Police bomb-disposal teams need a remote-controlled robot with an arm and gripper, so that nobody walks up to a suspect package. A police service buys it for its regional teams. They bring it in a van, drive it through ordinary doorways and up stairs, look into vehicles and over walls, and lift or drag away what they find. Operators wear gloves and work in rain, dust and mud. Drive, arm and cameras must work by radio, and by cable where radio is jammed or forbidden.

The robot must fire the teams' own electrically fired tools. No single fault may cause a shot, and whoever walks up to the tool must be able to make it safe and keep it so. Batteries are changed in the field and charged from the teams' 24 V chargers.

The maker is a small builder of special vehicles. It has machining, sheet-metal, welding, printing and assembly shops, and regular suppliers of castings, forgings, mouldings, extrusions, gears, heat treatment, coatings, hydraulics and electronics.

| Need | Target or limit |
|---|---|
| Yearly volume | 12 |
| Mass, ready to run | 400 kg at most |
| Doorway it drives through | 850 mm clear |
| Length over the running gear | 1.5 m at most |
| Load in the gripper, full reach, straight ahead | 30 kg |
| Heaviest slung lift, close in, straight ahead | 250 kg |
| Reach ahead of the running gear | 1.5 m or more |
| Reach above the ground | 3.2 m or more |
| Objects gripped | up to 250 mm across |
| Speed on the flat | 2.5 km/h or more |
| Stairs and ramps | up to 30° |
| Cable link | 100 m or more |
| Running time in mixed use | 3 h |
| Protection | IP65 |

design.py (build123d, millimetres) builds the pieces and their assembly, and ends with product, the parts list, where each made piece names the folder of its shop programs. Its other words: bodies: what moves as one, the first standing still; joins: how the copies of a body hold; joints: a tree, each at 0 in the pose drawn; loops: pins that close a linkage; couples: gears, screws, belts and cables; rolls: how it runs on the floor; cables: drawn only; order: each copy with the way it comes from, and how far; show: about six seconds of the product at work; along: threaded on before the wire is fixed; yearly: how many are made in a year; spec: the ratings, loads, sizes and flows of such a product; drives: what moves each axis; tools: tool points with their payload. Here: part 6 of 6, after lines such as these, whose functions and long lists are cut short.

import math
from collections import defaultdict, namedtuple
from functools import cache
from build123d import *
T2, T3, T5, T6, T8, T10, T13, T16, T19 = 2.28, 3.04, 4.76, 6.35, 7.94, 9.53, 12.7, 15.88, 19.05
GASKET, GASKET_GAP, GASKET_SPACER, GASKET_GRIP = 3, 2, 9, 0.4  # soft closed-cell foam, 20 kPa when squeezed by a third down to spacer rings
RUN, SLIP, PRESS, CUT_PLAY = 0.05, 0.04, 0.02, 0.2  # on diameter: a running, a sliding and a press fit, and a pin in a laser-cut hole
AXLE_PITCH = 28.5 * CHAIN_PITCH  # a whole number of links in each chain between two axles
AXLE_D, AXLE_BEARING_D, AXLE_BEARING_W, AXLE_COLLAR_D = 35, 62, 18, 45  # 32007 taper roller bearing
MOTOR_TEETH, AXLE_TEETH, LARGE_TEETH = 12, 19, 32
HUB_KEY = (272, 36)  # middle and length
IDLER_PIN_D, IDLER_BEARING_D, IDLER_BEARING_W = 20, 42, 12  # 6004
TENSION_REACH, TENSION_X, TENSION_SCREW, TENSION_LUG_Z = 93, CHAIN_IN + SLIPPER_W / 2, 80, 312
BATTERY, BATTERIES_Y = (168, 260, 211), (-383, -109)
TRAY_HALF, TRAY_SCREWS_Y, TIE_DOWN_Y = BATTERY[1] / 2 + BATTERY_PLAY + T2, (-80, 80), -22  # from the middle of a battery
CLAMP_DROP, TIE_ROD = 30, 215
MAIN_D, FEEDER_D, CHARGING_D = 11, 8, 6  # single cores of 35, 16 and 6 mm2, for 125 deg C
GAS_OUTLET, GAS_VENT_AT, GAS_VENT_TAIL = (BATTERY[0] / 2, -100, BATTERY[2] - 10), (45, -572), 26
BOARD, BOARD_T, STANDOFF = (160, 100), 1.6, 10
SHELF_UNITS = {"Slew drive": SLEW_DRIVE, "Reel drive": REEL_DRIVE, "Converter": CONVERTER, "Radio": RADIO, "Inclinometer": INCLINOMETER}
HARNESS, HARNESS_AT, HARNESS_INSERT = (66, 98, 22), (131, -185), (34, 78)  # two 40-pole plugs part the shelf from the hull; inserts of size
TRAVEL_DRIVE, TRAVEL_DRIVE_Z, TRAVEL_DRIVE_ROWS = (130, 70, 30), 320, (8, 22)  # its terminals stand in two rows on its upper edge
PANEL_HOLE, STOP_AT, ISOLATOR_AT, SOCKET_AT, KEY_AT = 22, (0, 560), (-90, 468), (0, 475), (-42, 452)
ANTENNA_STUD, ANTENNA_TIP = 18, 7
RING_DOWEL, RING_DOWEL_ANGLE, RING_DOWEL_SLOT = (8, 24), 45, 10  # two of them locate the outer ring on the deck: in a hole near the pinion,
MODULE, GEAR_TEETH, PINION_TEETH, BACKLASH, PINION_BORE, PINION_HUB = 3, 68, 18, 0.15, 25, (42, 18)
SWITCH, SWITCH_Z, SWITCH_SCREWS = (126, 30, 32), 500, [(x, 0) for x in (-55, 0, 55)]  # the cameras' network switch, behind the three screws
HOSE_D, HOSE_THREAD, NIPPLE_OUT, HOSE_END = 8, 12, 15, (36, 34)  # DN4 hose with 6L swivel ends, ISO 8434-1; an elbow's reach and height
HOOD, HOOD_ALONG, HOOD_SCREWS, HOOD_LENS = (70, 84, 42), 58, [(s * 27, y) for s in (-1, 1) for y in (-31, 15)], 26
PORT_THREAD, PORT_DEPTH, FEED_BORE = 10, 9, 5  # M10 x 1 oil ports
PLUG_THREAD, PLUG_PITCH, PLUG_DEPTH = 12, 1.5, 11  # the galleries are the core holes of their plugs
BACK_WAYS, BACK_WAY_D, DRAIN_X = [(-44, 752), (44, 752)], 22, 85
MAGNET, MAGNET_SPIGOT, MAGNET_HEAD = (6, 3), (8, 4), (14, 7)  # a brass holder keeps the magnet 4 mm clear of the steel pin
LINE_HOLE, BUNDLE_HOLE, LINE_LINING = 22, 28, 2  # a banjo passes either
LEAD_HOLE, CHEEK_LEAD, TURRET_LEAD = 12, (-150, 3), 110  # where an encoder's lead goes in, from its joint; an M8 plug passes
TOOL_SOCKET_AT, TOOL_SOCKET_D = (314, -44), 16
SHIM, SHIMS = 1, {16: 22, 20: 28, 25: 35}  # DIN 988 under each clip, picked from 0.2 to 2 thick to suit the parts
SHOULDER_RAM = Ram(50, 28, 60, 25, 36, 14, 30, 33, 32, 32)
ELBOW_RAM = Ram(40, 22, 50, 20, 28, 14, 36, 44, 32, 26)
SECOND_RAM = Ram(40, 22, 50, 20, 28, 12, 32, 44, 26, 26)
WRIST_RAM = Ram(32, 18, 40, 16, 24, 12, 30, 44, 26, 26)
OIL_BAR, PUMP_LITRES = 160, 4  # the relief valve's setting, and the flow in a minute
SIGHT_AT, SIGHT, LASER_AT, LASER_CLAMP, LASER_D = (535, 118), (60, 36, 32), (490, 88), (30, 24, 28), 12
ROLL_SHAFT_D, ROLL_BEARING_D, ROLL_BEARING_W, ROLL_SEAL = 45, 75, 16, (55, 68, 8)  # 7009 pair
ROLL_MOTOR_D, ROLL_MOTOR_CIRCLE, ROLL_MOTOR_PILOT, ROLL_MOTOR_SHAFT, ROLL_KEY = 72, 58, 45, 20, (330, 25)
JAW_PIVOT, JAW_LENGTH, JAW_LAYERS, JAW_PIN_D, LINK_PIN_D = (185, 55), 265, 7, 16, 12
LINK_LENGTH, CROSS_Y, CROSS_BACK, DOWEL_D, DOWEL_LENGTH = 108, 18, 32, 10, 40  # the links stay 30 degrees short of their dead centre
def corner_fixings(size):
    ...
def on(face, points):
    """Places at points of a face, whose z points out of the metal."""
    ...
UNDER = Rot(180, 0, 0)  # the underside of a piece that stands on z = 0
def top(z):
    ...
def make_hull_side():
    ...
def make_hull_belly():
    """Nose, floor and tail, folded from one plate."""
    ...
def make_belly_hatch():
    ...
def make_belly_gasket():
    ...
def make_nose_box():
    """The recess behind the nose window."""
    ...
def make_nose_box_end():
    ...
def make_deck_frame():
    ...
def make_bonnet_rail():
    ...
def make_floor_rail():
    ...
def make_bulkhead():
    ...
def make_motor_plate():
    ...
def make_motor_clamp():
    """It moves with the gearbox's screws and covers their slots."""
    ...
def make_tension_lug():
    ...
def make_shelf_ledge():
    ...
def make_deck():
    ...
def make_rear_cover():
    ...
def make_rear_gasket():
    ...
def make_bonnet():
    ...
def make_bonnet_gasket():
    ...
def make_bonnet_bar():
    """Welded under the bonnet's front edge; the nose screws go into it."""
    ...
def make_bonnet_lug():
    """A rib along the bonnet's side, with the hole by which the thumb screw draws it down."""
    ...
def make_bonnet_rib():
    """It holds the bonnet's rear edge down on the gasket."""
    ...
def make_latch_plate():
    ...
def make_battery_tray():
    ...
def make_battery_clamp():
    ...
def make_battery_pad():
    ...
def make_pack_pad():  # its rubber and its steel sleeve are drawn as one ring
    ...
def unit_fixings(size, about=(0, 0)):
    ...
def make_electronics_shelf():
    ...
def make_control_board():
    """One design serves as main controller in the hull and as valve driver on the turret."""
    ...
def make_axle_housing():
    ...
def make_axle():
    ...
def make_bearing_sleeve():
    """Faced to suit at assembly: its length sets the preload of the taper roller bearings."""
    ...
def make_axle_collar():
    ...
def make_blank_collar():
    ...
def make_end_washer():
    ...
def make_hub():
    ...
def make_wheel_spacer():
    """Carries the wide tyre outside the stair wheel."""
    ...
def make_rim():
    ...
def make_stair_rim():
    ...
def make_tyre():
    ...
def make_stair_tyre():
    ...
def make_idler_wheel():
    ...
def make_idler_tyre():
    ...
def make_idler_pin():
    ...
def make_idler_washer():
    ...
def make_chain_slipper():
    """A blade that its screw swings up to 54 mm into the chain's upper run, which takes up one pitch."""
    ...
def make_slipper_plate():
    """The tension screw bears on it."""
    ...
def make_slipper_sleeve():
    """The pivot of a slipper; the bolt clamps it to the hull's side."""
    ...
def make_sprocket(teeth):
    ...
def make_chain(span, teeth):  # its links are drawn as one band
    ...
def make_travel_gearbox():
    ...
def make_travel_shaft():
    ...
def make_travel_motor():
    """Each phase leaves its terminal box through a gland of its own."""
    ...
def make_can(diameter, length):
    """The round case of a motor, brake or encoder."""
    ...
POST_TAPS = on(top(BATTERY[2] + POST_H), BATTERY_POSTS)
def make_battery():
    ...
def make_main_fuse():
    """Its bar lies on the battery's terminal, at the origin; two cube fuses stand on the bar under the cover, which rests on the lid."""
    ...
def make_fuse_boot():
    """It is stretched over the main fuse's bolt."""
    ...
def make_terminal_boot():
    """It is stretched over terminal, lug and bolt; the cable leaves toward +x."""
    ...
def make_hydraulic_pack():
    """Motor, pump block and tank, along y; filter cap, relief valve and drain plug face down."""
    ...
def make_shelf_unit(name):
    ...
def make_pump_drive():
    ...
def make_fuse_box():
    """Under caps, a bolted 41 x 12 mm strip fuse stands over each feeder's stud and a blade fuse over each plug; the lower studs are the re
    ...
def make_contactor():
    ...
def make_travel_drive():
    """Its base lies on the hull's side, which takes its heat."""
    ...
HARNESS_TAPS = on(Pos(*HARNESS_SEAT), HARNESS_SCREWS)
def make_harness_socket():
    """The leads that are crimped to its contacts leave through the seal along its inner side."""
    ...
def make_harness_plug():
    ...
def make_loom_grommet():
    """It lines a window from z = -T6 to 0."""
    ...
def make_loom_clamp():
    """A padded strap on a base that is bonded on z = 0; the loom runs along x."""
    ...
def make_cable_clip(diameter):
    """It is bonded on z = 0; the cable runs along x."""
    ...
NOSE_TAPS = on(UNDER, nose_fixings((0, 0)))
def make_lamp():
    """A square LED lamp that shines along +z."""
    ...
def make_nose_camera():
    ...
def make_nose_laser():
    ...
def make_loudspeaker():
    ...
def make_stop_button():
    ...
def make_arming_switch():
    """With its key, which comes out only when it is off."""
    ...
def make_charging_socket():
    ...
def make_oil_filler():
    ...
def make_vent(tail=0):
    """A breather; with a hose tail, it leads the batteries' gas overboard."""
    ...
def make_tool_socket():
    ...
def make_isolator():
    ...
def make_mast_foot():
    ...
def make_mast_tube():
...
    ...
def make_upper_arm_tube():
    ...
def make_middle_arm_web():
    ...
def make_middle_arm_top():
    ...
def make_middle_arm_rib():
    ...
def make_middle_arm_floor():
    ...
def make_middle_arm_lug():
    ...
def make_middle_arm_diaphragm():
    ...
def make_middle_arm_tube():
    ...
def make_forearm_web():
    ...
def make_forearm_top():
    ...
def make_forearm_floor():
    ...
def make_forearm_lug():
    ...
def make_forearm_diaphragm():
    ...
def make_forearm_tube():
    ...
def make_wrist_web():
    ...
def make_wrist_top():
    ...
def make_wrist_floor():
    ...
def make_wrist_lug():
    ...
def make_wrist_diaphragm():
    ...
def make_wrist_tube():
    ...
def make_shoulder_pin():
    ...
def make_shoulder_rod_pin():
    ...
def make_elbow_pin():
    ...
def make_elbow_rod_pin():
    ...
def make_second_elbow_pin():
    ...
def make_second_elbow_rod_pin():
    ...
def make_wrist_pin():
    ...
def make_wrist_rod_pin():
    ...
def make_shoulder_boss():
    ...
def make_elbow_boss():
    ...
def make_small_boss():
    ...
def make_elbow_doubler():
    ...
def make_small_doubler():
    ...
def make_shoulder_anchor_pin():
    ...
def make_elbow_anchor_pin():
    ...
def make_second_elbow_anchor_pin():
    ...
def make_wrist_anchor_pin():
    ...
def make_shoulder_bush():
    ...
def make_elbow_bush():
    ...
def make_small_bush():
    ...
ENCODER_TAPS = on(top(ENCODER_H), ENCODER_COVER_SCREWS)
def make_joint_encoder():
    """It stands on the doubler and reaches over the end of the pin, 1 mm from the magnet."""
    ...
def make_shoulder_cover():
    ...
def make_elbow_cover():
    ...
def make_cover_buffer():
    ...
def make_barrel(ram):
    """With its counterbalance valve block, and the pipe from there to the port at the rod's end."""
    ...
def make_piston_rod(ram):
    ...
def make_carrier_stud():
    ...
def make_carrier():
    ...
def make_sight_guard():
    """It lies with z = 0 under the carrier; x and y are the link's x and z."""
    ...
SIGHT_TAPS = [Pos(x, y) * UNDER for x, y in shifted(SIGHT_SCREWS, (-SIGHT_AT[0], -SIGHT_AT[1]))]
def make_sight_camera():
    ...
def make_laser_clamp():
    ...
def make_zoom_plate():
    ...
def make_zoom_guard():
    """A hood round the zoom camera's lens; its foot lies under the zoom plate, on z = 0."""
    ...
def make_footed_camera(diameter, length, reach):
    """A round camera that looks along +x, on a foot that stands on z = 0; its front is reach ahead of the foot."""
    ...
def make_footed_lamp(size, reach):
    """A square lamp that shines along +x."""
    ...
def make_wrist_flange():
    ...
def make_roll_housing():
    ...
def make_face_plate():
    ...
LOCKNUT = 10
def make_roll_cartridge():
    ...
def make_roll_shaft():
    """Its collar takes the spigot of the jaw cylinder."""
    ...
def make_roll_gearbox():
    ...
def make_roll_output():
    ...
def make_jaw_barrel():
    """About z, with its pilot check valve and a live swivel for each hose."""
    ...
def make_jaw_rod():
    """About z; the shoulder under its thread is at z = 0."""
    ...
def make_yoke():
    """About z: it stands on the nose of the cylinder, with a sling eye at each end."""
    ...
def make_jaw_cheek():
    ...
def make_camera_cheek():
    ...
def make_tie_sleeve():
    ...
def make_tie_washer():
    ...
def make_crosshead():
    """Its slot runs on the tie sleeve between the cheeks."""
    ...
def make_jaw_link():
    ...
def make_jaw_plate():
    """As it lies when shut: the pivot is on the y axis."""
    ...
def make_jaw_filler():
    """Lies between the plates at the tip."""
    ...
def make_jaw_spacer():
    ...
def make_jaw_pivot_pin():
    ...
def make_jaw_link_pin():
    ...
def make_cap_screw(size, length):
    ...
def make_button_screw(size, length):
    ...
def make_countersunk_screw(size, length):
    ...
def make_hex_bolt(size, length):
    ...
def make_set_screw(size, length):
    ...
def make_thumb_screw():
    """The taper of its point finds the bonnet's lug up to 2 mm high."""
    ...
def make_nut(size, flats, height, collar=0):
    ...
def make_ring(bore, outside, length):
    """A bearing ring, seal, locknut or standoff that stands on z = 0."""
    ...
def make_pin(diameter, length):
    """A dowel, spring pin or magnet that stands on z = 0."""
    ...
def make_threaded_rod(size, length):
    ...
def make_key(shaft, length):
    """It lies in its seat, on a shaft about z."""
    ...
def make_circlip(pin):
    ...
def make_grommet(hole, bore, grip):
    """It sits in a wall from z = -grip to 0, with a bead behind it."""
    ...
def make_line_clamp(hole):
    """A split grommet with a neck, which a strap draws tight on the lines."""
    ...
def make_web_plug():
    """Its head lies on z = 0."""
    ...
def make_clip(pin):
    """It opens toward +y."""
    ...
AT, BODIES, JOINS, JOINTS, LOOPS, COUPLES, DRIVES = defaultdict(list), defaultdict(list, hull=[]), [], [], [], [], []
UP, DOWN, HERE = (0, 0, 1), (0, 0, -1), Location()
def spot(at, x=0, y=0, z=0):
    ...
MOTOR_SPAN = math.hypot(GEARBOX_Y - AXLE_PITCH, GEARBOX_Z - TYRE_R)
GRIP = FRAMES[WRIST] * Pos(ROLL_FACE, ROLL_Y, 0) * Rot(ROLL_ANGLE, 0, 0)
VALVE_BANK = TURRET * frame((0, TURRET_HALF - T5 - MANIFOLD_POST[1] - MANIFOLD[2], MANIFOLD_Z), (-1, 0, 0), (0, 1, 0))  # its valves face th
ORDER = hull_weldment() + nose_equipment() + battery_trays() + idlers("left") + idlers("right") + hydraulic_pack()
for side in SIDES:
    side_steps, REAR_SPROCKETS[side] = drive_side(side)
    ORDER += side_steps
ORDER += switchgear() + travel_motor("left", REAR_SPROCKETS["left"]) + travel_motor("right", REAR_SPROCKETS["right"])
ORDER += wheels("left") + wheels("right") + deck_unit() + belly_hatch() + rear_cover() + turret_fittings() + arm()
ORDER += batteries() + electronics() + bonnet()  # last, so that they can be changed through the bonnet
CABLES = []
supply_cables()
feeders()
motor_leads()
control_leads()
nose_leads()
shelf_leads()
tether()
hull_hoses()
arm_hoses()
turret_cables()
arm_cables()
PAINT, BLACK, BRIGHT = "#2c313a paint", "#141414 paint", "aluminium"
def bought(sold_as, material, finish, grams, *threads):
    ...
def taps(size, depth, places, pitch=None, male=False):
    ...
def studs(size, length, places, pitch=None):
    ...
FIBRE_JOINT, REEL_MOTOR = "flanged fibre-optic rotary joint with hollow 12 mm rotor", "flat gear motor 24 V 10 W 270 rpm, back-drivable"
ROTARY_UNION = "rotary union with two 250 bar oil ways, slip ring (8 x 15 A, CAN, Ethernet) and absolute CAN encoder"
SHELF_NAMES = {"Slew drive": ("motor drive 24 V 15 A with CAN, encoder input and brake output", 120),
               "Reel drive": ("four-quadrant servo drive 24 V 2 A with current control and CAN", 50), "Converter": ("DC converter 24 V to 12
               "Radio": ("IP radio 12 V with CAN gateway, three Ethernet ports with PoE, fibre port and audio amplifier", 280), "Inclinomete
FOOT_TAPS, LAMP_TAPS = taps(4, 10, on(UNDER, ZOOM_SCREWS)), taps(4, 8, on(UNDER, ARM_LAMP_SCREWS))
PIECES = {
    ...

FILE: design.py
    **{name: bought(f"{shape} swivel end 6L, crimped on its DN4 hose", "steel", "zinc steel", 35, taps(HOSE_THREAD, NIPPLE_OUT - HOSE_NUT[0], [top(HOSE_NUT[0]) * UNDER], 1.5))
       for name, shape in (("Hose end", "straight"), ("Hose elbow", "90 degree"))},
    "Union rotor": bought(ROTARY_UNION, "aluminium", BRIGHT, 1300, taps(PORT_THREAD, PORT_DEPTH, UNION_TAPS, 1)),
    "Union stator": bought(ROTARY_UNION, "aluminium", BRIGHT, 1300, taps(PORT_THREAD, PORT_DEPTH, UNION_INLETS, 1), taps(6, 9, [UNION_ARM_TAP])),
    "Camera switch": bought("sealed Ethernet switch 12 V with uplink and seven PoE ports", "aluminium", "#30343a paint", 260, taps(5, 8, on(UNDER, SWITCH_SCREWS))),
    "Port plug": bought("socket plug DIN 906 M12 x 1.5", "steel", "zinc steel", 7, studs(PLUG_THREAD, PLUG_DEPTH - 1, [HERE], PLUG_PITCH)),
    "Battery": bought("sealed lead-acid battery 12 V 80 Ah with flat M6 terminals and central gas outlet", "PP", "#55585c plastic", 24000, taps(6, 14, POST_TAPS)),
    **{name: bought(sold_as, "aluminium", "#30343a paint", grams, taps(4, 8, on(UNDER, unit_fixings(SHELF_UNITS[name].size)))) for name, (sold_as, grams) in SHELF_NAMES.items()},
    "Main fuse": bought("battery terminal fuse block with cover and two cube fuses, 175 A and 30 A, breaking 5 kA", "PA6", "#b3261e plastic", 110),
    "Fuse box": bought("fuse box with three 80 A strip fuses, blade fuses of 10, 2, 15, 10 and 7.5 A, and a return bar", "PA6", "#30343a plastic", 520),
    "Contactor": bought("sealed contactor 24 V 250 A", "PA6", "black plastic", 430),
    "Travel drive": bought("brushless motor drive 24 V 100 A with CAN, encoder input and brake output, base-plate cooled", "aluminium", "#30343a paint", 450, taps(4, 8, on(UNDER, corner_fixings(TRAVEL_DRIVE)))),
    "Pump drive": bought("motor drive 24 V 80 A with CAN, base-plate cooled", "aluminium", "#30343a paint", 300),
    "Harness socket": bought("socket with a 40-pole 16 A insert of size 16B, in a surface housing", "PA6", "#55585c plastic", 190, taps(4, 8, on(UNDER, unit_fixings(HARNESS)) + HARNESS_TAPS)),
    "Harness plug": bought("keyed plug with a 40-pole 16 A insert of size 16B", "PA6", "#55585c plastic", 190),
    "Arming switch": bought("sealed key switch 22 mm, two make contacts, key free only when off", "brass", "nickel", 70, studs(PANEL_HOLE, 16, [HERE], 1.5)),
    "Stop button": bought("emergency stop button 22 mm, two break contacts", "PA6", "#c0281e plastic", 55, studs(PANEL_HOLE, 16, [HERE], 1.5)),
    "Charging socket": bought("sealed charging socket 24 V 20 A", "brass", "nickel", 60, studs(PANEL_HOLE, 16, [HERE], 1.5)),
    "Isolator": bought("battery isolator switch 250 A", "PA6", "black plastic", 210, studs(PANEL_HOLE, 16, [top(16)], 1.5)),
    "Antenna": bought("whip antenna with spring foot, M10 stud and M5 tip", "steel", BLACK, 160, studs(10, ANTENNA_STUD, [HERE]), studs(5, ANTENNA_TIP, [top(WHIP + ANTENNA_TIP)])),
    "Reel joint": bought(FIBRE_JOINT, "stainless steel", "stainless steel", 210), "Reel rotor": bought(FIBRE_JOINT, "stainless steel", "stainless steel", 35),
    "Reel motor": bought(REEL_MOTOR, "aluminium", "stainless steel", 280), "Reel shaft": bought(REEL_MOTOR, "stainless steel", "stainless steel", 42),
    "Tether": bought("fibre-optic cord 2 mm x 150 m, bend-insensitive, in a polyurethane jacket", "TPE", "#d9d2b8 plastic", 560),
    "Microphone": bought("microphone with foam windscreen", "aluminium", "black rubber", 150, studs(10, 15, [HERE])),
    "Loudspeaker": bought("waterproof loudspeaker 64 mm 8 ohm", "ABS", "black plastic", 110),
    "Lamp": bought("LED lamp 24 V 6 W", "aluminium", "#efe9c8 plastic", 140, taps(4, 8, NOSE_TAPS)),
    "Nose camera": bought("pan and tilt IP driving camera, PoE", "aluminium", BLACK, 420, taps(4, 8, NOSE_TAPS)),
    "Nose laser": bought("twin line laser 24 V", "aluminium", "#8c8a80 paint", 70, taps(4, 8, NOSE_TAPS)),
    "Mast camera": bought("pan, tilt and zoom IP dome camera, PoE", "aluminium", BLACK, 650, taps(5, 10, on(HERE, MAST_CAMERA_SCREWS))),
    "Side camera": bought("sealed IP box camera, PoE", "aluminium", "#a9a796 paint", 210, taps(4, 8, on(HERE, SIDE_CAMERA_SCREWS))),
    "Turret camera": bought("sealed IP bullet camera 26 mm, PoE, with microphone input", "aluminium", "#3a2c24 paint", 45),
    "Sight camera": bought("sealed IP sighting camera, PoE, with switched 12 V output", "aluminium", BLACK, 120, taps(4, 8, SIGHT_TAPS)),
    "Aiming laser": bought("laser module 12 mm 12 V", "brass", BLACK, 25),
    "Zoom camera": bought("sealed IP zoom camera 44 mm, PoE, with lamp output", "aluminium", BRIGHT, 260, FOOT_TAPS),
    "Grip camera": bought("sealed IP camera 34 mm, PoE, with lamp output", "aluminium", "#33363a paint", 120, FOOT_TAPS),
    "Arm lamp": bought("LED lamp 12 V 4 W", "aluminium", "#77756c paint", 90, LAMP_TAPS), "Grip lamp": bought("LED lamp 12 V 2 W", "aluminium", "#a9a796 paint", 50, LAMP_TAPS),
    "Joint encoder": bought("magnetic absolute encoder 12 V with CAN and M8 plug", "aluminium", BLACK, 90, taps(4, 7, ENCODER_TAPS)),
}
PIECES["Floor rail"]["threads"] = taps(8, T13, [Pos(0, y + TIE_DOWN_Y, T13) for y in BATTERIES_Y])

if __name__ == "__main__":
    assembly = Compound(children=[
        *[at * make_hull_belly() for at in AT["Hull belly"]],  # Hull belly
        *[at * make_floor_rail() for at in AT["Floor rail"]],  # Floor rail
        *[at * make_motor_plate() for at in AT["Motor plate"]],  # Motor plate
        *[at * make_nose_box() for at in AT["Nose box"]],  # Nose box
        *[at * make_nose_box_end() for at in AT["Nose box end"]],  # Nose box end
        *[at * make_bulkhead() for at in AT["Bulkhead"]],  # Bulkhead
        *[at * make_hull_side() for at in AT["Hull side"]],  # Hull side
        *[at * make_shelf_ledge() for at in AT["Shelf ledge"]],  # Shelf ledge
        *[at * make_deck_frame() for at in AT["Deck frame"]],  # Deck frame
        *[at * make_bonnet_rail() for at in AT["Bonnet rail"]],  # Bonnet rail
        *[at * make_tension_lug() for at in AT["Tension lug"]],  # Tension lug
        *[at * make_vent(GAS_VENT_TAIL) for at in AT["Battery vent"]],  # Battery vent
        *[at * make_lamp() for at in AT["Lamp"]],  # Lamp
        *[at * make_button_screw(4, 8) for at in AT["Button screw M4x8"]],  # Button screw M4x8
        *[at * make_nose_camera() for at in AT["Nose camera"]],  # Nose camera
        *[at * make_nose_laser() for at in AT["Nose laser"]],  # Nose laser
        *[at * make_loudspeaker() for at in AT["Loudspeaker"]],  # Loudspeaker
        *[at * make_battery_tray() for at in AT["Battery tray"]],  # Battery tray
        *[at * make_button_screw(8, 12) for at in AT["Button screw M8x12"]],  # Button screw M8x12
        *[at * make_idler_wheel() for at in AT["Idler wheel"]],  # Idler wheel
        *[at * make_idler_tyre() for at in AT["Idler tyre"]],  # Idler tyre
        *[at * make_ring(27.1, IDLER_BEARING_D, IDLER_BEARING_W) for at in AT["Idler bearing outer"]],  # Idler bearing outer
        *[at * make_ring(IDLER_PIN_D, 27, IDLER_BEARING_W) for at in AT["Idler bearing inner"]],  # Idler bearing inner
        *[at * make_idler_pin() for at in AT["Idler pin"]],  # Idler pin
        *[at * make_idler_washer() for at in AT["Idler washer"]],  # Idler washer
        *[at * make_nut(12, 18, 6) for at in AT["Thin nut M12"]],  # Thin nut M12
        *[at * make_pack_pad() for at in AT["Pack pad"]],  # Pack pad
        *[at * make_hydraulic_pack() for at in AT["Hydraulic pack"]],  # Hydraulic pack
        *[at * make_belly_hatch() for at in AT["Belly hatch"]],  # Belly hatch
        *[at * make_belly_gasket() for at in AT["Belly gasket"]],  # Belly gasket
        *[at * make_cap_screw(8, 20) for at in AT["Cap screw M8x20"]],  # Cap screw M8x20
        *[at * make_axle_housing() for at in AT["Axle housing"]],  # Axle housing
        *[at * make_axle() for at in AT["Axle"]],  # Axle
        *[at * make_ring(48.1, AXLE_BEARING_D, AXLE_BEARING_W) for at in AT["Axle bearing cup"]],  # Axle bearing cup
        *[at * make_ring(AXLE_D, 48, AXLE_BEARING_W) for at in AT["Axle bearing cone"]],  # Axle bearing cone
        *[at * make_ring(AXLE_COLLAR_D, AXLE_BEARING_D, 7) for at in AT["Axle seal"]],  # Axle seal
        *[at * make_key(AXLE_D, HUB_KEY[1]) for at in AT["Hub key"]],  # Hub key
        *[at * make_bearing_sleeve() for at in AT["Bearing sleeve"]],  # Bearing sleeve
        *[at * make_axle_collar() for at in AT["Axle collar"]],  # Axle collar
        *[at * make_hub() for at in AT["Hub"]],  # Hub
        *[at * make_end_washer() for at in AT["End washer"]],  # End washer
        *[at * make_hex_bolt(12, 30) for at in AT["Hex bolt M12x30"]],  # Hex bolt M12x30
        *[at * make_button_screw(8, 20) for at in AT["Button screw M8x20"]],  # Button screw M8x20
        *[at * make_blank_collar() for at in AT["Blank collar"]],  # Blank collar
        *[at * make_sprocket(AXLE_TEETH) for at in AT["Sprocket"]],  # Sprocket
        *[at * make_sprocket(LARGE_TEETH) for at in AT["Large sprocket"]],  # Large sprocket
        *[at * make_chain(AXLE_PITCH, (AXLE_TEETH, AXLE_TEETH)) for at in AT["Axle chain"]],  # Axle chain
        *[at * make_chain_slipper() for at in AT["Chain slipper"]],  # Chain slipper
        *[at * make_slipper_sleeve() for at in AT["Slipper sleeve"]],  # Slipper sleeve
        *[at * make_slipper_plate() for at in AT["Slipper plate"]],  # Slipper plate
        *[at * make_set_screw(12, TENSION_SCREW) for at in AT["Tension screw"]],  # Tension screw
        *[at * make_ring(10.5, 20, 2) for at in AT["Washer M10"]],  # Washer M10
        *[at * make_button_screw(10, 80) for at in AT["Button screw M10x80"]],  # Button screw M10x80
        *[at * make_nut(10, 16, 8.4, 3) for at in AT["Lock nut M10"]],  # Lock nut M10
        *[at * make_loom_grommet() for at in AT["Loom grommet"]],  # Loom grommet
        *[at * make_loom_clamp() for at in AT["Loom clamp"]],  # Loom clamp
        *[at * make_travel_drive() for at in AT["Travel drive"]],  # Travel drive
        *[at * make_pump_drive() for at in AT["Pump drive"]],  # Pump drive
        *[at * make_fuse_box() for at in AT["Fuse box"]],  # Fuse box
        *[at * make_cap_screw(4, 40) for at in AT["Cap screw M4x40"]],  # Cap screw M4x40
        *[at * make_contactor() for at in AT["Contactor"]],  # Contactor
        *[at * make_travel_gearbox() for at in AT["Travel gearbox"]],  # Travel gearbox
        *[at * make_travel_shaft() for at in AT["Travel shaft"]],  # Travel shaft
        *[at * make_travel_motor() for at in AT["Travel motor"]],  # Travel motor
        *[at * make_can(90, 35) for at in AT["Travel brake"]],  # Travel brake
        *[at * make_can(60, 22) for at in AT["Travel encoder"]],  # Travel encoder
        *[at * make_sprocket(MOTOR_TEETH) for at in AT["Motor sprocket"]],  # Motor sprocket
        *[at * make_chain(MOTOR_SPAN, (LARGE_TEETH, MOTOR_TEETH)) for at in AT["Motor chain"]],  # Motor chain
        *[at * make_motor_clamp() for at in AT["Motor clamp"]],  # Motor clamp
        *[at * make_button_screw(8, 40) for at in AT["Button screw M8x40"]],  # Button screw M8x40
        *[at * make_stair_rim() for at in AT["Stair rim"]],  # Stair rim
        *[at * make_stair_tyre() for at in AT["Stair tyre"]],  # Stair tyre
        *[at * make_wheel_spacer() for at in AT["Wheel spacer"]],  # Wheel spacer
        *[at * make_rim() for at in AT["Rim"]],  # Rim
        *[at * make_tyre() for at in AT["Tyre"]],  # Tyre
        *[at * make_cap_screw(10, 90) for at in AT["Cap screw M10x90"]],  # Cap screw M10x90
        *[at * make_slew_gear() for at in AT["Slew gear"]],  # Slew gear
        *[at * make_turret_foot() for at in AT["Turret foot"]],  # Turret foot
        *[at * make_v_ring() for at in AT["V-ring"]],  # V-ring
        *[at * make_deck() for at in AT["Deck"]],  # Deck
        *[at * make_pin(*RING_DOWEL) for at in AT["Ring dowel"]],  # Ring dowel
        *[at * make_button_screw(10, 16) for at in AT["Button screw M10x16"]],  # Button screw M10x16
        *[at * make_outer_ring() for at in AT["Outer ring"]],  # Outer ring
        *[at * make_inner_ring() for at in AT["Inner ring"]],  # Inner ring
        *[at * make_button_screw(10, 30) for at in AT["Button screw M10x30"]],  # Button screw M10x30
        *[at * make_turret_base() for at in AT["Turret base"]],  # Turret base
        *[at * make_turret_front() for at in AT["Turret front"]],  # Turret front
        *[at * make_turret_lug() for at in AT["Turret lug"]],  # Turret lug
        *[at * make_pin_keeper() for at in AT["Pin keeper"]],  # Pin keeper
        *[at * make_turret_back() for at in AT["Turret back"]],  # Turret back
        *[at * make_manifold_post() for at in AT["Manifold post"]],  # Manifold post
        *[at * make_line_bracket() for at in AT["Line bracket"]],  # Line bracket
        *[at * make_turret_other_side() for at in AT["Turret other side"]],  # Turret other side
        *[at * make_turret_side() for at in AT["Turret side"]],  # Turret side
        *[at * make_shoulder_anchor_pin() for at in AT["Shoulder anchor pin"]],  # Shoulder anchor pin
        *[at * make_board_cover() for at in AT["Board cover"]],  # Board cover
        *[at * make_board_cover_end() for at in AT["Board cover end"]],  # Board cover end
        *[at * make_board_gasket() for at in AT["Board gasket"]],  # Board gasket
        *[at * make_camera_hood() for at in AT["Camera hood"]],  # Camera hood
        *[at * make_bullet_camera(HOOD_LENS, 30) for at in AT["Turret camera"]],  # Turret camera
        *[at * make_camera_switch() for at in AT["Camera switch"]],  # Camera switch
        *[at * make_shoulder_doubler() for at in AT["Shoulder doubler"]],  # Shoulder doubler
        *[at * make_shoulder_boss() for at in AT["Shoulder boss"]],  # Shoulder boss
        *[at * make_shoulder_bush() for at in AT["Shoulder bush"]],  # Shoulder bush
        *[at * make_grommet(BACK_WAY_D, 19, T5) for at in AT["Way grommet"]],  # Way grommet
        *[at * make_line_clamp(BUNDLE_HOLE) for at in AT["Line clamp 28"]],  # Line clamp 28
        *[at * make_line_clamp(LINE_HOLE) for at in AT["Line clamp 22"]],  # Line clamp 22
        *[at * make_grommet(12, 7, T5) for at in AT["Plate grommet"]],  # Plate grommet
        *[at * make_grommet(LEAD_HOLE, 5, T6) for at in AT["Turret grommet"]],  # Turret grommet
        *[at * make_manifold() for at in AT["Manifold"]],  # Manifold
        *[at * make_port_plug() for at in AT["Port plug"]],  # Port plug
        *[at * make_hose_nipple() for at in AT["Hose nipple"]],  # Hose nipple
        *[at * make_hose_end(False) for at in AT["Hose end"]],  # Hose end
        *[at * make_hose_end(True) for at in AT["Hose elbow"]],  # Hose elbow
        *[at * make_valve() for at in AT["Valve"]],  # Valve
        *[at * make_cap_screw(5, 35) for at in AT["Cap screw M5x35"]],  # Cap screw M5x35
        *[at * make_button_screw(5, 50) for at in AT["Button screw M5x50"]],  # Button screw M5x50
        *[at * make_banjo() for at in AT["Banjo"]],  # Banjo
        *[at * make_banjo_bolt() for at in AT["Banjo bolt"]],  # Banjo bolt
        *[at * make_cap_screw(4, 35) for at in AT["Cap screw M4x35"]],  # Cap screw M4x35
        *[at * make_button_screw(6, 12) for at in AT["Button screw M6x12"]],  # Button screw M6x12
        *[at * make_ring(3, 4.2, STANDOFF) for at in AT["Standoff"]],  # Standoff
        *[at * make_control_board() for at in AT["Control board"]],  # Control board
        *[at * make_button_screw(3, 6) for at in AT["Button screw M3x6"]],  # Button screw M3x6
        *[at * make_barrel(SHOULDER_RAM) for at in AT["Shoulder barrel"]],  # Shoulder barrel
        *[at * make_piston_rod(SHOULDER_RAM) for at in AT["Shoulder piston rod"]],  # Shoulder piston rod
        *[at * make_circlip(25) for at in AT["Circlip 25"]],  # Circlip 25
        *[at * make_ring(25, SHIMS[25], SHIM) for at in AT["Shim 25"]],  # Shim 25
        *[at * make_ring(20, SHIMS[20], SHIM) for at in AT["Shim 20"]],  # Shim 20
        *[at * make_ring(16, SHIMS[16], SHIM) for at in AT["Shim 16"]],  # Shim 16
        *[at * make_ring(5.3, GASKET_SPACER, GASKET_GAP) for at in AT["Gasket spacer"]],  # Gasket spacer
        *[at * make_button_screw(4, 10) for at in AT["Button screw M4x10"]],  # Button screw M4x10
        *[at * make_cap_screw(4, 16) for at in AT["Cap screw M4x16"]],  # Cap screw M4x16
        *[at * make_slew_gearbox() for at in AT["Slew gearbox"]],  # Slew gearbox
        *[at * make_slew_shaft() for at in AT["Slew shaft"]],  # Slew shaft
        *[at * make_can(66, 84) for at in AT["Slew motor"]],  # Slew motor
        *[at * make_can(56, 24) for at in AT["Slew brake"]],  # Slew brake
        *[at * make_can(50, 24) for at in AT["Slew encoder"]],  # Slew encoder
        *[at * make_key(PINION_BORE, SLEW_KEY[1]) for at in AT["Pinion key"]],  # Pinion key
        *[at * make_slew_pinion() for at in AT["Slew pinion"]],  # Slew pinion
        *[at * make_slew_plate() for at in AT["Slew plate"]],  # Slew plate
        *[at * make_cap_screw(6, 20) for at in AT["Cap screw M6x20"]],  # Cap screw M6x20
        *[at * make_set_screw(6, 8) for at in AT["Set screw M6x8"]],  # Set screw M6x8
        *[at * make_slew_post() for at in AT["Slew post"]],  # Slew post
        *[at * make_union_rotor() for at in AT["Union rotor"]],  # Union rotor
        *[at * make_union_stator() for at in AT["Union stator"]],  # Union stator
        *[at * make_cap_screw(6, 30) for at in AT["Cap screw M6x30"]],  # Cap screw M6x30
        *[at * make_countersunk_screw(8, 25) for at in AT["Countersunk screw M8x25"]],  # Countersunk screw M8x25
        *[at * make_rear_cover() for at in AT["Rear cover"]],  # Rear cover
        *[at * make_rear_gasket() for at in AT["Rear gasket"]],  # Rear gasket
        *[at * make_mast_foot() for at in AT["Mast foot"]],  # Mast foot
        *[at * make_mast_tube() for at in AT["Mast tube"]],  # Mast tube
        *[at * make_mast_head() for at in AT["Mast head"]],  # Mast head
        *[at * make_stop_button() for at in AT["Stop button"]],  # Stop button
        *[at * make_arming_switch() for at in AT["Arming switch"]],  # Arming switch
        *[at * make_charging_socket() for at in AT["Charging socket"]],  # Charging socket
        *[at * make_oil_filler() for at in AT["Oil filler"]],  # Oil filler
        *[at * make_nut(PANEL_HOLE, 27, 6) for at in AT["Panel nut"]],  # Panel nut
        *[at * make_vent() for at in AT["Hull vent"]],  # Hull vent
        *[at * make_isolator() for at in AT["Isolator"]],  # Isolator
        *[at * make_reel_bracket() for at in AT["Reel bracket"]],  # Reel bracket
        *[at * make_button_screw(5, 16) for at in AT["Button screw M5x16"]],  # Button screw M5x16
        *[at * make_nut(5, 8, 4.7, 1.5) for at in AT["Lock nut M5"]],  # Lock nut M5
        *[at * make_reel_drum() for at in AT["Reel drum"]],  # Reel drum
        *[at * make_tether() for at in AT["Tether"]],  # Tether
        *[at * make_set_screw(6, 25) for at in AT["Set screw M6x25"]],  # Set screw M6x25
        *[at * make_reel_joint() for at in AT["Reel joint"]],  # Reel joint
        *[at * make_reel_shaft(5) for at in AT["Reel rotor"]],  # Reel rotor
        *[at * make_reel_motor() for at in AT["Reel motor"]],  # Reel motor
        *[at * make_reel_shaft() for at in AT["Reel shaft"]],  # Reel shaft
        *[at * make_reel_bar() for at in AT["Reel bar"]],  # Reel bar
        *[at * make_button_screw(5, 12) for at in AT["Button screw M5x12"]],  # Button screw M5x12
        *[at * make_antenna() for at in AT["Antenna"]],  # Antenna
        *[at * make_tether_eye() for at in AT["Tether eye"]],  # Tether eye
        *[at * make_mast_camera() for at in AT["Mast camera"]],  # Mast camera
        *[at * make_side_hatch() for at in AT["Side hatch"]],  # Side hatch
        *[at * make_microphone_hatch() for at in AT["Microphone hatch"]],  # Microphone hatch
        *[at * make_button_screw(5, 10) for at in AT["Button screw M5x10"]],  # Button screw M5x10
        *[at * make_side_bracket() for at in AT["Side bracket"]],  # Side bracket

        *[at * make_side_camera() for at in AT["Side camera"]],  # Side camera
        *[at * make_microphone() for at in AT["Microphone"]],  # Microphone
        *[at * make_upper_arm_top() for at in AT["Upper arm top"]],  # Upper arm top
        *[at * make_upper_arm_floor() for at in AT["Upper arm floor"]],  # Upper arm floor
        *[at * make_upper_arm_lug() for at in AT["Upper arm lug"]],  # Upper arm lug
        *[at * make_upper_arm_diaphragm() for at in AT["Upper arm diaphragm"]],  # Upper arm diaphragm
        *[at * make_upper_arm_web() for at in AT["Upper arm web"]],  # Upper arm web
        *[at * make_upper_arm_tube() for at in AT["Upper arm tube"]],  # Upper arm tube
        *[at * make_elbow_doubler() for at in AT["Elbow doubler"]],  # Elbow doubler
        *[at * make_elbow_boss() for at in AT["Elbow boss"]],  # Elbow boss
        *[at * make_elbow_bush() for at in AT["Elbow bush"]],  # Elbow bush
        *[at * make_elbow_anchor_pin() for at in AT["Elbow anchor pin"]],  # Elbow anchor pin
        *[at * make_keeper_plate() for at in AT["Keeper plate"]],  # Keeper plate
        *[at * make_web_plug() for at in AT["Web plug"]],  # Web plug
        *[at * make_button_screw(4, 6) for at in AT["Button screw M4x6"]],  # Button screw M4x6
        *[at * make_grommet(LEAD_HOLE, 9, T3 + T5) for at in AT["Cheek grommet"]],  # Cheek grommet
        *[at * make_barrel(ELBOW_RAM) for at in AT["Elbow barrel"]],  # Elbow barrel
        *[at * make_piston_rod(ELBOW_RAM) for at in AT["Elbow piston rod"]],  # Elbow piston rod
        *[at * make_circlip(20) for at in AT["Circlip 20"]],  # Circlip 20
        *[at * make_shoulder_pin() for at in AT["Shoulder pin"]],  # Shoulder pin
        *[at * make_pin(*MAGNET) for at in AT["Magnet"]],  # Magnet
        *[at * make_magnet_holder() for at in AT["Magnet holder"]],  # Magnet holder
        *[at * make_shoulder_rod_pin() for at in AT["Shoulder rod pin"]],  # Shoulder rod pin
        *[at * make_set_screw(8, 12) for at in AT["Set screw M8x12"]],  # Set screw M8x12
        *[at * make_grease_nipple() for at in AT["Grease nipple"]],  # Grease nipple
        *[at * make_joint_encoder() for at in AT["Joint encoder"]],  # Joint encoder
        *[at * make_shoulder_cover() for at in AT["Shoulder cover"]],  # Shoulder cover
        *[at * make_elbow_cover() for at in AT["Elbow cover"]],  # Elbow cover
        *[at * make_cover_buffer() for at in AT["Cover buffer"]],  # Cover buffer
        *[at * make_button_screw(4, 20) for at in AT["Button screw M4x20"]],  # Button screw M4x20
        *[at * make_middle_arm_top() for at in AT["Middle arm top"]],  # Middle arm top
        *[at * make_middle_arm_rib() for at in AT["Middle arm rib"]],  # Middle arm rib
        *[at * make_middle_arm_floor() for at in AT["Middle arm floor"]],  # Middle arm floor
        *[at * make_middle_arm_lug() for at in AT["Middle arm lug"]],  # Middle arm lug
        *[at * make_middle_arm_diaphragm() for at in AT["Middle arm diaphragm"]],  # Middle arm diaphragm
        *[at * make_middle_arm_web() for at in AT["Middle arm web"]],  # Middle arm web
        *[at * make_middle_arm_tube() for at in AT["Middle arm tube"]],  # Middle arm tube
        *[at * make_small_doubler() for at in AT["Small doubler"]],  # Small doubler
        *[at * make_small_boss() for at in AT["Small boss"]],  # Small boss
        *[at * make_small_bush() for at in AT["Small bush"]],  # Small bush
        *[at * make_second_elbow_anchor_pin() for at in AT["Second elbow anchor pin"]],  # Second elbow anchor pin
        *[at * make_barrel(SECOND_RAM) for at in AT["Second elbow barrel"]],  # Second elbow barrel
        *[at * make_piston_rod(SECOND_RAM) for at in AT["Second elbow piston rod"]],  # Second elbow piston rod
        *[at * make_elbow_pin() for at in AT["Elbow pin"]],  # Elbow pin
        *[at * make_elbow_rod_pin() for at in AT["Elbow rod pin"]],  # Elbow rod pin
        *[at * make_forearm_top() for at in AT["Forearm top"]],  # Forearm top
        *[at * make_forearm_floor() for at in AT["Forearm floor"]],  # Forearm floor
        *[at * make_forearm_lug() for at in AT["Forearm lug"]],  # Forearm lug
        *[at * make_forearm_diaphragm() for at in AT["Forearm diaphragm"]],  # Forearm diaphragm
        *[at * make_forearm_web() for at in AT["Forearm web"]],  # Forearm web
        *[at * make_forearm_tube() for at in AT["Forearm tube"]],  # Forearm tube
        *[at * make_carrier_stud() for at in AT["Carrier stud"]],  # Carrier stud
        *[at * make_grommet(TOOL_SOCKET_D + CUT_PLAY, 8, T3) for at in AT["Web grommet"]],  # Web grommet
        *[at * make_tool_socket() for at in AT["Tool socket"]],  # Tool socket
        *[at * make_nut(TOOL_SOCKET_D, 19, 4) for at in AT["Socket nut"]],  # Socket nut
        *[at * make_wrist_anchor_pin() for at in AT["Wrist anchor pin"]],  # Wrist anchor pin
        *[at * make_barrel(WRIST_RAM) for at in AT["Wrist barrel"]],  # Wrist barrel
        *[at * make_piston_rod(WRIST_RAM) for at in AT["Wrist piston rod"]],  # Wrist piston rod
        *[at * make_clip(16) for at in AT["E-clip 12"]],  # E-clip 12
        *[at * make_second_elbow_pin() for at in AT["Second elbow pin"]],  # Second elbow pin
        *[at * make_second_elbow_rod_pin() for at in AT["Second elbow rod pin"]],  # Second elbow rod pin
        *[at * make_wrist_top() for at in AT["Wrist top"]],  # Wrist top
        *[at * make_wrist_floor() for at in AT["Wrist floor"]],  # Wrist floor
        *[at * make_wrist_lug() for at in AT["Wrist lug"]],  # Wrist lug
        *[at * make_wrist_pin_keeper() for at in AT["Wrist pin keeper"]],  # Wrist pin keeper
        *[at * make_wrist_diaphragm() for at in AT["Wrist diaphragm"]],  # Wrist diaphragm
        *[at * make_wrist_web() for at in AT["Wrist web"]],  # Wrist web
        *[at * make_wrist_tube() for at in AT["Wrist tube"]],  # Wrist tube
        *[at * make_wrist_flange() for at in AT["Wrist flange"]],  # Wrist flange
        *[at * make_wrist_pin() for at in AT["Wrist pin"]],  # Wrist pin
        *[at * make_wrist_rod_pin() for at in AT["Wrist rod pin"]],  # Wrist rod pin
        *[at * make_roll_shaft() for at in AT["Roll shaft"]],  # Roll shaft
        *[at * make_face_plate() for at in AT["Face plate"]],  # Face plate
        *[at * make_ring(*ROLL_SEAL) for at in AT["Roll seal"]],  # Roll seal
        *[at * make_roll_gearbox() for at in AT["Roll gearbox"]],  # Roll gearbox
        *[at * make_roll_output() for at in AT["Roll output"]],  # Roll output
        *[at * make_can(58, 65) for at in AT["Roll motor"]],  # Roll motor
        *[at * make_can(56, 25) for at in AT["Roll brake"]],  # Roll brake
        *[at * make_can(44, 14) for at in AT["Roll encoder"]],  # Roll encoder
        *[at * make_key(ROLL_MOTOR_SHAFT, ROLL_KEY[1]) for at in AT["Roll key"]],  # Roll key
        *[at * make_roll_cartridge() for at in AT["Roll cartridge"]],  # Roll cartridge
        *[at * make_ring(66.1, ROLL_BEARING_D, ROLL_BEARING_W) for at in AT["Roll bearing outer"]],  # Roll bearing outer
        *[at * make_ring(ROLL_SHAFT_D, 66, ROLL_BEARING_W) for at in AT["Roll bearing inner"]],  # Roll bearing inner
        *[at * make_ring(ROLL_SHAFT_D, 65, LOCKNUT) for at in AT["Locknut"]],  # Locknut
        *[at * make_button_screw(5, 25) for at in AT["Button screw M5x25"]],  # Button screw M5x25
        *[at * make_roll_housing() for at in AT["Roll housing"]],  # Roll housing
        *[at * make_cap_screw(8, 200) for at in AT["Cap screw M8x200"]],  # Cap screw M8x200
        *[at * make_jaw_barrel() for at in AT["Jaw barrel"]],  # Jaw barrel
        *[at * make_jaw_rod() for at in AT["Jaw rod"]],  # Jaw rod
        *[at * make_crosshead() for at in AT["Crosshead"]],  # Crosshead
        *[at * make_pin(DOWEL_D + 0.015, DOWEL_LENGTH) for at in AT["Dowel"]],  # Dowel
        *[at * make_camera_cheek() for at in AT["Camera cheek"]],  # Camera cheek
        *[at * make_footed_camera(34, 75, 34) for at in AT["Grip camera"]],  # Grip camera
        *[at * make_footed_lamp(24, 20) for at in AT["Grip lamp"]],  # Grip lamp
        *[at * make_countersunk_screw(4, 16) for at in AT["Countersunk screw M4x16"]],  # Countersunk screw M4x16
        *[at * make_jaw_pivot_pin() for at in AT["Jaw pivot pin"]],  # Jaw pivot pin
        *[at * make_yoke() for at in AT["Yoke"]],  # Yoke
        *[at * make_cap_screw(8, 30) for at in AT["Cap screw M8x30"]],  # Cap screw M8x30
        *[at * make_jaw_plate() for at in AT["Jaw plate"]],  # Jaw plate
        *[at * make_jaw_filler() for at in AT["Jaw filler"]],  # Jaw filler
        *[at * make_pin(4, 40) for at in AT["Spring pin"]],  # Spring pin
        *[at * make_jaw_link_pin() for at in AT["Jaw link pin"]],  # Jaw link pin
        *[at * make_jaw_link() for at in AT["Jaw link"]],  # Jaw link
        *[at * make_clip(12) for at in AT["E-clip 10"]],  # E-clip 10
        *[at * make_jaw_spacer() for at in AT["Jaw spacer"]],  # Jaw spacer
        *[at * make_countersunk_screw(10, 25) for at in AT["Countersunk screw M10x25"]],  # Countersunk screw M10x25
        *[at * make_tie_sleeve() for at in AT["Tie sleeve"]],  # Tie sleeve
        *[at * make_jaw_cheek() for at in AT["Jaw cheek"]],  # Jaw cheek
        *[at * make_tie_washer() for at in AT["Tie washer"]],  # Tie washer
        *[at * make_button_screw(8, 70) for at in AT["Button screw M8x70"]],  # Button screw M8x70
        *[at * make_set_screw(8, 16) for at in AT["Set screw M8x16"]],  # Set screw M8x16
        *[at * make_carrier() for at in AT["Carrier"]],  # Carrier
        *[at * make_sight_guard() for at in AT["Sight guard"]],  # Sight guard
        *[at * make_sight_camera() for at in AT["Sight camera"]],  # Sight camera
        *[at * make_button_screw(4, 12) for at in AT["Button screw M4x12"]],  # Button screw M4x12
        *[at * make_laser_clamp() for at in AT["Laser clamp"]],  # Laser clamp
        *[at * make_bullet_camera(LASER_D, 45) for at in AT["Aiming laser"]],  # Aiming laser
        *[at * make_set_screw(4, 4) for at in AT["Set screw M4x4"]],  # Set screw M4x4
        *[at * make_zoom_plate() for at in AT["Zoom plate"]],  # Zoom plate
        *[at * make_footed_lamp(36, 30) for at in AT["Arm lamp"]],  # Arm lamp
        *[at * make_footed_camera(44, 95, 45) for at in AT["Zoom camera"]],  # Zoom camera
        *[at * make_zoom_guard() for at in AT["Zoom guard"]],  # Zoom guard
        *[at * make_cable_clip(4) for at in AT["Lead clip"]],  # Lead clip
        *[at * make_button_screw(8, 16) for at in AT["Button screw M8x16"]],  # Button screw M8x16
        *[at * make_battery() for at in AT["Battery"]],  # Battery
        *[at * make_terminal_boot() for at in AT["Terminal boot"]],  # Terminal boot
        *[at * make_hex_bolt(6, 12) for at in AT["Hex bolt M6x12"]],  # Hex bolt M6x12
        *[at * make_main_fuse() for at in AT["Main fuse"]],  # Main fuse
        *[at * make_hex_bolt(6, 16) for at in AT["Hex bolt M6x16"]],  # Hex bolt M6x16
        *[at * make_fuse_boot() for at in AT["Fuse boot"]],  # Fuse boot
        *[at * make_cable_clip(MAIN_D) for at in AT["Cable clip"]],  # Cable clip
        *[at * make_threaded_rod(8, TIE_ROD) for at in AT["Battery rod"]],  # Battery rod
        *[at * make_battery_clamp() for at in AT["Battery clamp"]],  # Battery clamp
        *[at * make_battery_pad() for at in AT["Battery pad"]],  # Battery pad
        *[at * make_nut(8, 13, 6.8, 2.4) for at in AT["Lock nut M8"]],  # Lock nut M8
        *[at * make_electronics_shelf() for at in AT["Electronics shelf"]],  # Electronics shelf
        *[at * make_shelf_unit("Slew drive") for at in AT["Slew drive"]],  # Slew drive
        *[at * make_shelf_unit("Reel drive") for at in AT["Reel drive"]],  # Reel drive
        *[at * make_shelf_unit("Converter") for at in AT["Converter"]],  # Converter
        *[at * make_shelf_unit("Radio") for at in AT["Radio"]],  # Radio
        *[at * make_shelf_unit("Inclinometer") for at in AT["Inclinometer"]],  # Inclinometer
        *[at * make_harness_socket() for at in AT["Harness socket"]],  # Harness socket
        *[at * make_harness_plug() for at in AT["Harness plug"]],  # Harness plug
        *[at * make_bonnet() for at in AT["Bonnet"]],  # Bonnet
        *[at * make_bonnet_gasket() for at in AT["Bonnet gasket"]],  # Bonnet gasket
        *[at * make_bonnet_bar() for at in AT["Bonnet bar"]],  # Bonnet bar
        *[at * make_bonnet_lug() for at in AT["Bonnet lug"]],  # Bonnet lug
        *[at * make_bonnet_rib() for at in AT["Bonnet rib"]],  # Bonnet rib
        *[at * make_latch_plate() for at in AT["Latch plate"]],  # Latch plate
        *[at * make_button_screw(6, 16) for at in AT["Button screw M6x16"]],  # Button screw M6x16
        *[at * make_thumb_screw() for at in AT["Thumb screw"]],  # Thumb screw
    ])

product = {
    "name": "Bomb-disposal robot",
    "yearly": 12,
    "pieces": PIECES,
    "bodies": BODIES,
    # Screws and plain nuts are set with thread locker, which also seals the holes in the hull's skin; the deck, the axle flanges, the turret's foot, the union's flange,
    # the motor clamps, the latch plates, the nose units and the leads in their grommets are bedded in sealant. None of these is drawn
    "joins": JOINS,
    "joints": JOINTS,
    "loops": LOOPS,
    "couples": COUPLES,
    "drives": DRIVES,
    "rolls": {"along": [0, -1, 0], "wheels": [[body, copy] for body, copies in BODIES.items() for copy in copies if copy.startswith("Tyre-")]},
    # 30 kg in the jaws at full reach, and 250 kg slung from the hanging gripper within 0.9 m of the slewing axis, both straight ahead. From the joint angles, the inclinometer
    # and the pressures in the shoulder cylinder the controller works out the tipping moment, and allows no move that takes it past 75 % of the righting moment.
    "tools": [{"on": "Jaw barrel-1", "at": spot(GRIP, JAW_PIVOT[0] + JAW_LENGTH - 50), "payload_kg": 30}],
    # Supply rails
    #   24 V battery: two 12 V 80 Ah blocks in series. The 175 A fuse is bolted on the plus terminal, with a 30 A one for the charging socket; 35 mm2 cable goes
    #     from it to the isolator, so with that off neither harness plug is live. What runs aft is strapped in two looms, which pass the bulkhead in grommets
    #   Charging socket, 20 A: a 6 mm2 core from the 30 A fuse and one to the fuse box's return bar, so it charges with the isolator off
    #   24 V switched, 175 A: from the contactor, whose coil runs through the stop button and the controller's watchdog output, to the fuse box
    #     Its heavy branches, 80 A strip fuses and 16 mm2 cores on studs: pump drive, left and right travel drive
    #     Its light ones, 6 mm cables with 1.5 mm2 cores: slew drive 15 A, roll motor 10 A slow, valve driver 7.5 A; reel drive 2 A in a 4 mm lead
    #   24 V control, 10 A fuse behind the isolator: main controller and converter; each board has a 5 A fuse and makes its own 5 V
    #   12 V, 8 A: from the converter to the radio, and through a 5 A fuse to the turret's camera switch and valve driver; each board fuses its 12 V plugs at 2 A
    #   The two harness plugs carry 15 A a pole at most; the radio's antenna, fibre and Ethernet leads pass them by
    # Loads, their drivers and their cables; the heavy drives lose their heat through their base plates into the hull's aluminium sides and bulkhead
    #   Travel motors, 2 x 1 kW, 49 A rated and 100 A peak: travel drives, a 16 mm2 core for each phase; brakes and encoders on the same drives, 4 mm leads
    #   Pump motor, 1.3 kW, 70 A: pump drive, two 16 mm2 cores; oil pressure, oil level and unloading valve on the main controller, 4 mm leads
    #   Slew motor, 200 W, 14 A peak, with brake and encoder: slew drive, a 6 mm cable and 4 mm leads; the turret's own angle: the union's encoder, on CAN
    #   Roll motor, 120 W, 10 A peak, with brake and encoder: its own drive, switched 24 V and CAN in a 6 mm cable from the slip ring up the arm
    #   Reel motor, 10 W, 0.7 A: reel drive, 3 mm lead; it holds the current either way, and what the paying-out drum generates goes back to the battery
    #   Five valves, ten coils of 0.7 A: the valve driver's outputs, a 4 mm lead to each valve; its supply is the switched rail, so its stop plug is bridged
    #   Four joint encoders: the valve driver's CAN plugs; the shoulder cylinder's two pressure sensors: its sensor plugs; 4 mm leads
    #   Contactor coil, nose lamps, laser and arming line: outputs of the main controller; inclinometer and drives on its CAN plugs; 4 mm leads
    #   Stop button: 5 mm lead to the main controller, in series with the contactor's coil; the brakes then set, the valves centre and the arming line dies
    # Tool socket, 5 mm lead: 2 mF at 21 V through 15 ohms give an igniter 1.3 A and 27 mJ an ohm. Both poles are cut off and shorted until key and controller agree, and a shot takes all three of
    #   The key: the arming line is the only source of both the relay's coil and that charge, and the key switch on the rear cover opens both its cores;
    #     whoever goes to the socket has the key in his pocket
    #   The main controller: it pulls in the relay over that line and two rings of the slip ring, once the valve driver has read back that its firing switch is open
    #   The valve driver: it fires, and has no wire to the relay's coil; a firing switch that is stuck on keeps the capacitors empty
    # Pictures and sound, on 100 Mbit/s Ethernet with PoE, 4 Mbit/s a camera
    #   Turret, two side, zoom, sight and grip cameras: a lead each to the camera switch, whose uplink goes through the slip ring to the radio
    #   Nose and mast cameras, loudspeakers, antenna and tether: radio; microphone, aiming laser and the arm's lamps: the camera beside each
    # Between its clamps each line of the arm is 14 mm or more longer than its joint asks at the straight end of the range; hoses bend at 40 mm, DN4 thermoplastic bears 30
    "cables": CABLES,
    "order": ORDER,
    "show": [{"move": {"roll": 500, "jaws": 30}, "seconds": 1.2},
             {"move": {"slew": 15, "shoulder": 25, "elbow": 24, "second elbow": 15, "wrist": -7, "gripper roll": 126}, "seconds": 1.6},
             {"move": {"jaws": -5}, "seconds": 0.6},
             {"move": {"shoulder": -20, "elbow": 55, "second elbow": 40, "wrist": -35, "gripper roll": -60}, "seconds": 1.5},
             {"move": {"slew": -50, "roll": 100}, "seconds": 1.3}],
    "spec": {"grams": 350000, "size": [None, 770, None], "volts": 24, "run_hours": 3, "ip": 65,
             "loads": [{"joint": "shoulder", "newton_metres": 3000}, {"in": "Manifold-1", "bar": OIL_BAR}],
             "flows": [{"of": "oil", "bar": OIL_BAR, "in": spot(VALVE_BANK * FEED_PORTS[0], z=-PORT_TAP - 4), "out": spot(VALVE_BANK * SLANTED_PORTS[-2], z=-3), "bore": 3.5}]},
}
